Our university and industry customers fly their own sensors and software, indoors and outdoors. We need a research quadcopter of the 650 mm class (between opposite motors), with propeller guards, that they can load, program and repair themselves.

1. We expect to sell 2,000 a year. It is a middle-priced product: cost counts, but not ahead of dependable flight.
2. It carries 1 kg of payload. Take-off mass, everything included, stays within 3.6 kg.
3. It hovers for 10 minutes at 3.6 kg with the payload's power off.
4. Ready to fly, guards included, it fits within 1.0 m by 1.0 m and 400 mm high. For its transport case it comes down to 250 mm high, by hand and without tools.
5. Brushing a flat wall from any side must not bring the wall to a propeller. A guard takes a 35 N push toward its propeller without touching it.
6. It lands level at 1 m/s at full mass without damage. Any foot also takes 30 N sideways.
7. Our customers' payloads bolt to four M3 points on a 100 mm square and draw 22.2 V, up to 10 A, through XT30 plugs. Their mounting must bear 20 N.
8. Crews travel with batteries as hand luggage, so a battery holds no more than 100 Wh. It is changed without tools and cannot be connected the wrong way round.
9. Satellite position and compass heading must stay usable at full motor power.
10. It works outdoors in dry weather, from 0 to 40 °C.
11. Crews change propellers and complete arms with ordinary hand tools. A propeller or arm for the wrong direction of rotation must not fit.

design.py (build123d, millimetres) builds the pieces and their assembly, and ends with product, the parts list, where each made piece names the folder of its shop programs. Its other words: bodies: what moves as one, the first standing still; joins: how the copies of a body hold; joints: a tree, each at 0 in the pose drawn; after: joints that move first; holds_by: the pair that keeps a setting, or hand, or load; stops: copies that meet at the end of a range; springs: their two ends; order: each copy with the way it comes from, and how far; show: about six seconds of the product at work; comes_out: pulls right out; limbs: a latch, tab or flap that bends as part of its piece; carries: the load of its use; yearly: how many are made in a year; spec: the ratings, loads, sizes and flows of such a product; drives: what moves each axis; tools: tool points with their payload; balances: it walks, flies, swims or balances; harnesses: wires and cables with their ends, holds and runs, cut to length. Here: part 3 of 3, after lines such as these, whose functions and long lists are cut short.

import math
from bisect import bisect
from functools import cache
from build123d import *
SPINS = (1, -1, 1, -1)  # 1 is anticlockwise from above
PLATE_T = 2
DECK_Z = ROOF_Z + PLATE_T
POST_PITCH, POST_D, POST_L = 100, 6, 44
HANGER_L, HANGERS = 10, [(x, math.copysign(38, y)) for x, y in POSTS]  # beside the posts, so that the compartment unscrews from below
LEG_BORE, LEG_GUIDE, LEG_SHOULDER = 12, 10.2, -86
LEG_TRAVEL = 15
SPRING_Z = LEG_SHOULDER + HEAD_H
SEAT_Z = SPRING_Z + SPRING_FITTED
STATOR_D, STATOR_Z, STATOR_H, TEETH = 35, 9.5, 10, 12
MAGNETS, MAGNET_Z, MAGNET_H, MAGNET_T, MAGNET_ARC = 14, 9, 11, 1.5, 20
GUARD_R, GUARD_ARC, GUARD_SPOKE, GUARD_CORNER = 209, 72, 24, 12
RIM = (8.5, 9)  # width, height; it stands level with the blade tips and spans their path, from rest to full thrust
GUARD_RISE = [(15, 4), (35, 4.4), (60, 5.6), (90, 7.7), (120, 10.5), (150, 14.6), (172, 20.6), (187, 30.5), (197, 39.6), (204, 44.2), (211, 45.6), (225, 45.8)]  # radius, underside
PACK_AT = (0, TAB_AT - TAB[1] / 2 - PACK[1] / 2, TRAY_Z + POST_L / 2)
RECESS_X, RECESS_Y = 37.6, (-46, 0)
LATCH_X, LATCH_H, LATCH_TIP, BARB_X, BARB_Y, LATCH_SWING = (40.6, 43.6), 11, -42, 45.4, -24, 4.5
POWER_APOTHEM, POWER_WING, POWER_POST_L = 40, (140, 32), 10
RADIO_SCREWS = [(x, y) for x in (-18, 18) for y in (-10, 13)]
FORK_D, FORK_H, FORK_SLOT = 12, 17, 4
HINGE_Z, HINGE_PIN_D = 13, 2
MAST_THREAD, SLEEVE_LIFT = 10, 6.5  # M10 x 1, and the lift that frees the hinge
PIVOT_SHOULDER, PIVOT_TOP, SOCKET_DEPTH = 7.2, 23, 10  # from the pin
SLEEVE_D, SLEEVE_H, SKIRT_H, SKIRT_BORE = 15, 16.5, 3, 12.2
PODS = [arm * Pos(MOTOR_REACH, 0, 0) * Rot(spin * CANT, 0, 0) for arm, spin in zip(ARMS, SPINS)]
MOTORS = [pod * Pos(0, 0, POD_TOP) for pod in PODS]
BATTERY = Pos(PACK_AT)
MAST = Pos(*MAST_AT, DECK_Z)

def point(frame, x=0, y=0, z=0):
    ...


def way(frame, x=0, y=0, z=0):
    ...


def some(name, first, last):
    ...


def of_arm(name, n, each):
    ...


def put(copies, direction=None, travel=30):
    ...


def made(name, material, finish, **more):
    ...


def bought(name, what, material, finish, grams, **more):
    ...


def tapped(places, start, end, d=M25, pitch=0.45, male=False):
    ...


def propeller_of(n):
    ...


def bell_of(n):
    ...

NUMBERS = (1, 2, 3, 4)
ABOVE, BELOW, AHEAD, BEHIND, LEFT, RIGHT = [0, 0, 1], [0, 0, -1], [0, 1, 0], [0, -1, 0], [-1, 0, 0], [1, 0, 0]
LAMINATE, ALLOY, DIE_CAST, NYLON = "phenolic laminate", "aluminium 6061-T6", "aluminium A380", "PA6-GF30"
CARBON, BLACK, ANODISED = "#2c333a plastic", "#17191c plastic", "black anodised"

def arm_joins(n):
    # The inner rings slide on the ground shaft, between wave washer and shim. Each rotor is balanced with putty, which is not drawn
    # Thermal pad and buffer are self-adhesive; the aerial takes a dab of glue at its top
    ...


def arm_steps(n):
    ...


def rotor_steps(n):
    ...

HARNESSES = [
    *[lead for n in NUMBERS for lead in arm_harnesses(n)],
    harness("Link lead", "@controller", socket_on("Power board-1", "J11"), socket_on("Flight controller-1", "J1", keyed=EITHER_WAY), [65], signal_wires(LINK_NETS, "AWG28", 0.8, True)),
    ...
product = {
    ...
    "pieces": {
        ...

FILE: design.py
        **made("Battery guide", NYLON, BLACK), **made("Keyed guide", NYLON, BLACK), **made("Contact wall", NYLON, BLACK),
        **made("Clamp seat", DIE_CAST, "dark grey paint"), **made("Clamp cap", DIE_CAST, "dark grey paint"),
        **made("Arm liner", "silicone", "black rubber"), **made("Root plug", NYLON, BLACK), **made("Pinch cap", DIE_CAST, "black paint"),
        **made("Motor mount", DIE_CAST, "black paint"), **made("Thermal pad", "silicone", "grey rubber"), **made("Leg housing", NYLON, BLACK), **made("Ear sleeve", "brass C360", "brass"),
        **made("Plunger", "acetal (POM)", BLACK), **made("Leg spring", "spring steel", "steel"), **made("Spring seat", "PA6", BLACK),
        **made("Leg buffer", "rubber NBR", "black rubber"), **made("Foot", "rubber EPDM", "dark grey rubber"), **made("Guard", NYLON, "#232a31 plastic"),
        **made("Motor base", ALLOY, ANODISED), **made("Bell", ALLOY, ANODISED), **made("Bell CW", ALLOY, ANODISED), **made("Flux ring", "structural steel S355", "black paint"),
        **made("Motor shaft", "stainless steel 420", "stainless steel"), **made("Lead bush", "silicone", "black rubber"),
        **made("Propeller CCW", NYLON, "#232a31 plastic"), **made("Propeller CW", NYLON, "#232a31 plastic"), **made("Hub plate", "aluminium 5052-H32", ANODISED),
        **made("Battery tub", "PC-ABS V0", BLACK), **made("Battery lid", "PC-ABS V0", BLACK), **made("Cell pad", "foam", "black foam"),
        **made("Battery button", "silicone", "grey rubber"), **made("Light pipe", "PC", "clear"),
        **made("Controller tray", "zinc", "black paint"), **made("Controller lid", "ABS", BLACK), **made("Light holder", "ABS", BLACK), **made("Status lens", "PC", "white plastic"),
        **made("Mast base", ALLOY, ANODISED),
        **made("Mast pivot", "brass C360", "nickel", threads=tapped([(0, 0)], PIVOT_SHOULDER, PIVOT_TOP, MAST_THREAD, 1, True)),
        **made("Mast sleeve", ALLOY, ANODISED, threads=tapped([(0, 0)], SKIRT_H, SLEEVE_H, MAST_THREAD, 1)),
        **made("Puck platform", ALLOY, ANODISED), **made("Puck pad", "foam", "grey foam"), **made("Puck base", "ASA", "white plastic"), **made("Puck cover", "ASA", "white plastic"),
        **made("Speed controller", "FR4", "green"), **made("Power board", "FR4", "black"), **made("Flight controller", "FR4", "green"), **made("Receiver board", "FR4", "green"),
        **made("Light board", "FR4", "black"), **made("Management board", "FR4", "green"), **made("Gauge board", "FR4", "green"),
        **bought("Arm tube", "carbon fibre tube 22 x 20 x 224", "carbon fibre", CARBON, 23),  # its supplier cuts, notches and cross-drills it
        **bought("Mast rod", "carbon fibre rod 4 x 125", "carbon fibre", BLACK, 2.4),
        **bought("Stator", "wound brushless motor stator 3510, 12 slots, 350 KV, 25 V 15 A", "electrical steel", "steel", 27),
        **bought("Windings", "wound brushless motor stator 3510, 12 slots, 350 KV, 25 V 15 A", "copper", "copper", 18),
        **bought("Magnet", "neodymium arc magnet N45SH, 11 x 6.5 x 1.5", "neodymium", "nickel", 0.8),
        **bought("Bearing outer ring", "ball bearing 694ZZ, 4 x 11 x 4", "bearing steel 100Cr6", "steel", 1.3),
        **bought("Bearing inner ring", "ball bearing 694ZZ, 4 x 11 x 4", "bearing steel 100Cr6", "steel", 0.4),
        **bought("Shim", "shim washer 4 x 6 x 0.5", "brass", "brass", 0.06),
        **bought("Wave washer", "wave spring washer 4.1 x 6 x 0.1, free height 1, 5 N at 0.5", "spring steel", "steel", 0.02),
        **bought("Aerial", "printed aerial 2.4 GHz, 10 x 70, with coaxial lead", "FR4", "black plastic", 1.1),
        **bought("Patch aerial", "ceramic GNSS patch aerial 25 x 25 x 4", "ceramic", "#c9b79a plastic", 9),
        **bought("Radio", "radio and video link module 2.4 GHz, 5 V 4 W", "aluminium", ANODISED, 28, threads=tapped(RADIO_SCREWS, 0, 5)),
        **bought("Cell block", "lithium polymer cell block 6S, 22.2 V 4500 mAh, with balance lead and thermistor", "lithium polymer", "aluminium", 490),
        **bought("Pack socket", "blade battery socket, 2 power and 2 data contacts, 60 A", "nylon", BLACK, 5),
        **bought("Contact block", "blade battery plug with flange, 2 power and 2 data contacts, 60 A", "nylon", BLACK, 6),
        **bought("Battery socket", "XT60PW-M board socket, 60 A peak", "nylon", "#f2c230 plastic", 3.5),
        **bought("Battery plug", "XT60 angled plug, 60 A peak", "nylon", "#f2c230 plastic", 5),
        **bought("Hanger", "aluminium round spacer M2.5 x 10, tapped through, outside 6", "aluminium", ANODISED, 0.65, threads=tapped([(0, 0)], 0, HANGER_L)),
        **bought("Board post", "hexagon standoff M2.5 x 10, female-female, 5 across flats", "aluminium", ANODISED, 0.45, threads=tapped([(0, 0)], 0, POWER_POST_L)),
        **bought("Damper", "hollow silicone damper ball 12 x 8, 30 Shore A, for 5 mm holes in 2 mm plates", "silicone", "black rubber", 0.4, flexible=True),
        **bought("Grommet", "rubber grommet for an 8 mm hole, 8 x 5, 2 mm panel", "rubber", "black rubber", 0.35, flexible=True),
        **bought("Seat pin", "grooved pin 2.5 x 18", "stainless steel", "stainless steel", 0.7),
        "Friction ring": {"bought": "ORING 9x1.5"}, "Shaft clip": {"bought": "DIN6799 3.2"}, "Hinge pin": {"bought": "ISO2338 2x12"},
        # Every screw in a metal thread has a medium-strength locking patch
        **{name: {"bought": size, "finish": "blackened steel"} for size, names in {
            "ISO7380 M2.5x6": ("Spacer screw", "Seat screw", "Power board screw", "Radio screw", "Mast screw", "Hanger screw"),
            "ISO7380 M3x6": ("Motor screw",), "ISO7380 M3x8": ("Post screw",), "ISO7380 M3x16": ("Hub screw",), "ISO4762 M2.5x16": ("Pinch screw",),
            "ISO4762 M2x6": ("Board screw",), "ISO4762 M2.5x8": ("Guard screw", "Cap screw"), "ISO4762 M2.5x10": ("Leg screw",), "ISO4762 M2.5x25": ("Clamp screw",),
            "ISO4026 M3x6": ("Grub screw",), "TAPPING 2.2x6.5": ("Contact screw", "Lens screw"), "TAPPING 2.2x9.5": ("Case screw", "Puck screw")}.items() for name in names},
    },
    "bodies": {
        "frame": ["Bottom plate-1"],
        **{f"rotor {n}": [bell_of(n), f"Flux ring-{n}", f"Motor shaft-{n}", f"Grub screw-{n}", f"Shaft clip-{n}", f"Hub plate-{n}", propeller_of(n), *of_arm("Magnet", n, MAGNETS),
                          *of_arm("Bearing inner ring", n, 2), f"Shim-{n}", f"Wave washer-{n}", *of_arm("Hub screw", n, 2)] for n in NUMBERS},
        **{f"foot {n}": [f"Plunger-{n}", f"Friction ring-{n}", f"Foot-{n}"] for n in NUMBERS},
        "mast": ["Mast pivot-1", "Mast rod-1", "Puck platform-1", "Puck pad-1", "Puck base-1", "Receiver board-1", "Patch aerial-1", "Puck cover-1", *some("Puck screw", 1, 3)],
        "sleeve": ["Mast sleeve-1"],
        "battery": ["Battery tub-1", "Battery lid-1", "Cell block-1", "Cell pad-1", "Cell pad-2", "Management board-1", "Pack socket-1", "Gauge board-1", "Battery button-1", "Light pipe-1"],
    },
    "joins": [
        *[join for n in NUMBERS for join in arm_joins(n)],
        ["Hinge pin-1", "Mast base-1", "press"], ["Mast rod-1", "Mast pivot-1", "glue"], ["Mast rod-1", "Puck platform-1", "glue"],
        ["Puck pad-1", "Puck platform-1", "glue"], ["Puck pad-1", "Puck base-1", "glue"], ["Patch aerial-1", "Receiver board-1", "solder"],
        ["Battery lid-1", "Battery tub-1", "weld"],  # ultrasonic, by the ridge on the lip
        ["Cell pad-1", "Battery tub-1", "glue"], ["Cell pad-1", "Cell block-1", "glue"], ["Cell pad-2", "Cell block-1", "glue"],
        ["Pack socket-1", "Management board-1", "solder"], ["Light pipe-1", "Battery tub-1", "glue"], ["Status lens-1", "Light holder-1", "glue"],
        ["Battery socket-1", "Power board-1", "solder"], ["Battery socket-2", "Power board-1", "solder"],
        ["Battery plug-1", "Battery socket-1", "press"],  # held by its sprung contacts and pulled by hand
    ],
    "joints": [
        *[{"name": f"rotor {n}", "type": "hinge", "on": "frame", "moves": f"rotor {n}", "at": point(MOTORS[n - 1], z=STATOR_Z), "axis": way(PODS[n - 1], z=1)} for n in NUMBERS],
        *[{"name": f"leg {n}", "type": "slide", "on": "frame", "moves": f"foot {n}", "at": point(PODS[n - 1], z=LEG_SHOULDER), "axis": way(PODS[n - 1], z=1), "range": [0, LEG_TRAVEL]} for n in NUMBERS],
        {"name": "mast", "type": "hinge", "on": "frame", "moves": "mast", "at": point(MAST, z=HINGE_Z), "axis": AHEAD, "range": [0, 90],
         "after": {"mast lock": 360 * SLEEVE_LIFT}, "holds_by": ["Mast sleeve-1", "Mast base-1"]},
        {"name": "mast lock", "type": "screw", "on": "mast", "moves": "sleeve", "at": point(MAST, z=FORK_H), "axis": ABOVE, "pitch": 1,
         "range": [0, 360 * (HINGE_Z + PIVOT_TOP - FORK_H)], "comes_out": True},
        {"name": "battery", "type": "slide", "on": "frame", "moves": "battery", "at": list(PACK_AT), "axis": BEHIND, "range": [0, 105], "comes_out": True,
         "after": {"right latch": LATCH_SWING, "left latch": LATCH_SWING}},
    ],
    "limbs": [{"name": name, "of": "Battery tub-1", "box": [[min(s * 40, s * 47), LATCH_TIP - 1, -LATCH_H - 1], [max(s * 40, s * 47), RECESS_Y[1] - 1, 1]],
               "at": point(BATTERY, s * sum(LATCH_X) / 2, RECESS_Y[1] - 1, -LATCH_H / 2), "axis": [0, 0, -s], "range": [0, LATCH_SWING]} for name, s in (("right latch", 1), ("left latch", -1))],
    "stops": [
        *[{"joint": f"leg {n}", "at": 0, "between": [f"Plunger-{n}", f"Leg housing-{n}"]} for n in NUMBERS],
        *[{"joint": f"leg {n}", "at": LEG_TRAVEL, "between": [f"Plunger-{n}", f"Leg buffer-{n}"]} for n in NUMBERS],
        *[{"joint": "mast", "at": angle, "between": ["Mast pivot-1", "Mast base-1"]} for angle in (0, 90)],
        {"joint": "battery", "at": 0, "between": ["Battery tub-1", "Contact wall-1"]},
    ],
    "springs": [{"copy": f"Leg spring-{n}", "from": ["frame", point(PODS[n - 1], z=SEAT_Z)], "to": [f"foot {n}", point(PODS[n - 1], z=SPRING_Z)]} for n in NUMBERS],
    # 350 rpm/V gives 0.027 N m/A: 0.19 N m at 7 A without end, 0.35 N m at 13 A
    # Hover at 3.6 kg takes 8.8 N a rotor, at about 5,250 rpm and 0.16 N m; 7,500 rpm takes 24 V and 0.32 N m, and gives about 18 N
    "drives": [{"joint": f"rotor {n}", "by": [f"Stator-{n}", f"Flux ring-{n}"], "rated": 0.19, "peak": 0.35, "speed": 45000} for n in NUMBERS],
    "tools": [{"on": "Bay plate-1", "at": [0, 0, DECK_Z + POST_L + PLATE_T], "payload_kg": 1}],
    "carries": [{"on": ["Bay plate-1"], "newtons": 20}],  # the payload at full thrust
    "balances": True,
    "harnesses": HARNESSES,
    "order": [
        *[step for n in NUMBERS for step in arm_steps(n)],
        {"group": "power", "steps": [put("Power board-1"), put(some("Battery socket", 1, 2), ABOVE)]},
        {"group": "controller", "steps": [put("Controller tray-1"), put("Flight controller-1", ABOVE), put("Controller lid-1", ABOVE), put(some("Case screw", 1, 4), BELOW)]},
        {"group": "light", "steps": [put("Light holder-1"), put("Status lens-1", AHEAD), put("Light board-1", AHEAD), put(some("Lens screw", 1, 2), AHEAD)]},
        {"group": "contacts", "steps": [put("Contact wall-1"), put("Contact block-1", AHEAD), put(some("Contact screw", 1, 2), AHEAD)]},
        {"group": "compartment", "steps": [put("Compartment plate-1"), put(some("Bay post", 5, 8), ABOVE), put(some("Post screw", 5, 8), BELOW),
                                           put(["Keyed guide-1", "Battery guide-1"], ABOVE, 60), put("@contacts", ABOVE, 60), put("Compartment plate-2", ABOVE),
                                           put(some("Post screw", 13, 16), ABOVE)]},
        {"group": "receiver", "steps": [put("Receiver board-1"), put("Patch aerial-1", ABOVE)]},
        {"group": "puck", "steps": [put("Puck base-1"), put("@receiver", ABOVE), put("Puck cover-1", ABOVE), put(some("Puck screw", 1, 3), BELOW)]},
        {"group": "mast", "steps": [put("Mast base-1"), put("Mast pivot-1", ABOVE), put("Hinge pin-1", AHEAD), put("Mast sleeve-1", ABOVE), put("Mast rod-1", ABOVE),
                                    put("Puck platform-1", ABOVE), put("Puck pad-1", ABOVE), put("@puck", ABOVE)]},
        {"group": "deck", "steps": [put("Top plate-1"), put("Grommet-2", ABOVE), put(some("Bay post", 1, 4), ABOVE), put(some("Post screw", 1, 4), BELOW), put("Bay plate-1", ABOVE),
                                    put(some("Post screw", 9, 12), ABOVE), put("@mast", ABOVE, 60), put(some("Mast screw", 1, 4), BELOW)]},
        {"group": "management", "steps": [put("Management board-1"), put("Pack socket-1", AHEAD)]},
        {"group": "battery", "steps": [put("Battery tub-1"), put("Cell pad-1", ABOVE), put("Cell block-1", ABOVE, 50), put("@management", ABOVE, 50), put("Light pipe-1", ABOVE),
                                       put("Battery button-1", ABOVE), put("Gauge board-1", ABOVE, 50), put("Cell pad-2", ABOVE), put("Battery lid-1", ABOVE)]},
        put("Bottom plate-1"), put("Grommet-1", ABOVE),
        put(some("Frame spacer", 1, 8), ABOVE), put(some("Spacer screw", 1, 8), BELOW),
        put(some("Clamp seat", 1, 4), ABOVE), put(some("Seat screw", 1, 16), BELOW),
        put(some("Board post", 1, 4), ABOVE), put(some("Power board screw", 1, 4), BELOW), put("@power", ABOVE), put(some("Power board screw", 5, 8), ABOVE),
        put("Radio-1", ABOVE), put(some("Radio screw", 1, 4), BELOW),
        put(some("Damper", 1, 4), ABOVE), put("@controller", ABOVE),
        put(some("Hanger", 1, 4), BELOW), put(some("Hanger screw", 1, 4), ABOVE), put("@compartment", BELOW), put(some("Hanger screw", 5, 8), BELOW, 60), put("Battery plug-1", LEFT),
        *[put(f"@arm {n}", ABOVE, 50) for n in NUMBERS],
        put(some("Clamp cap", 1, 4), ABOVE), put(some("Cap screw", 1, 8), ABOVE),
        put("@light", ABOVE, 40), put("@deck", ABOVE), put(some("Clamp screw", 1, 16), ABOVE), put(some("Spacer screw", 9, 16), ABOVE),
        *[step for n in NUMBERS for step in rotor_steps(n)],
        put("@battery", BEHIND, 110),
    ],
    "show": [
        {"light": True, "seconds": 0.3},
        {"move": {f"rotor {n}": 360 * SPINS[n - 1] for n in NUMBERS}, "seconds": 1},
        {"move": {f"rotor {n}": 2880 * SPINS[n - 1] for n in NUMBERS}, "seconds": 2.4, "steady": True},
        {"move": {**{f"rotor {n}": 3240 * SPINS[n - 1] for n in NUMBERS}, **{f"leg {n}": 12 for n in NUMBERS}}, "seconds": 0.4, "steady": True},
        {"move": {**{f"rotor {n}": 3600 * SPINS[n - 1] for n in NUMBERS}, **{f"leg {n}": 0 for n in NUMBERS}}, "seconds": 0.8},
        {"move": {"mast lock": 360 * SLEEVE_LIFT, "right latch": LATCH_SWING, "left latch": LATCH_SWING}, "seconds": 0.5},
        {"move": {"mast": 90, "battery": 70}, "seconds": 1.2},
    ],
    "spec": {"grams": 2640,
             "volts": 22.2,
             "loads": [{"on": "Motor base-1", "newtons": 21, "way": ABOVE},  # the motor's greatest rated thrust
                       {"on": "Foot-1", "newtons": 50, "way": ABOVE}, {"on": "Foot-2", "newtons": 30, "way": RIGHT},  # a hard landing, with drift
                       {"on": "Guard-1", "newtons": 35, "way": way(PODS[0], x=-1), "at": point(PODS[0], GUARD_R, 0, GUARD_RISE[-1][1] + RIM[1] / 2)}]},
}
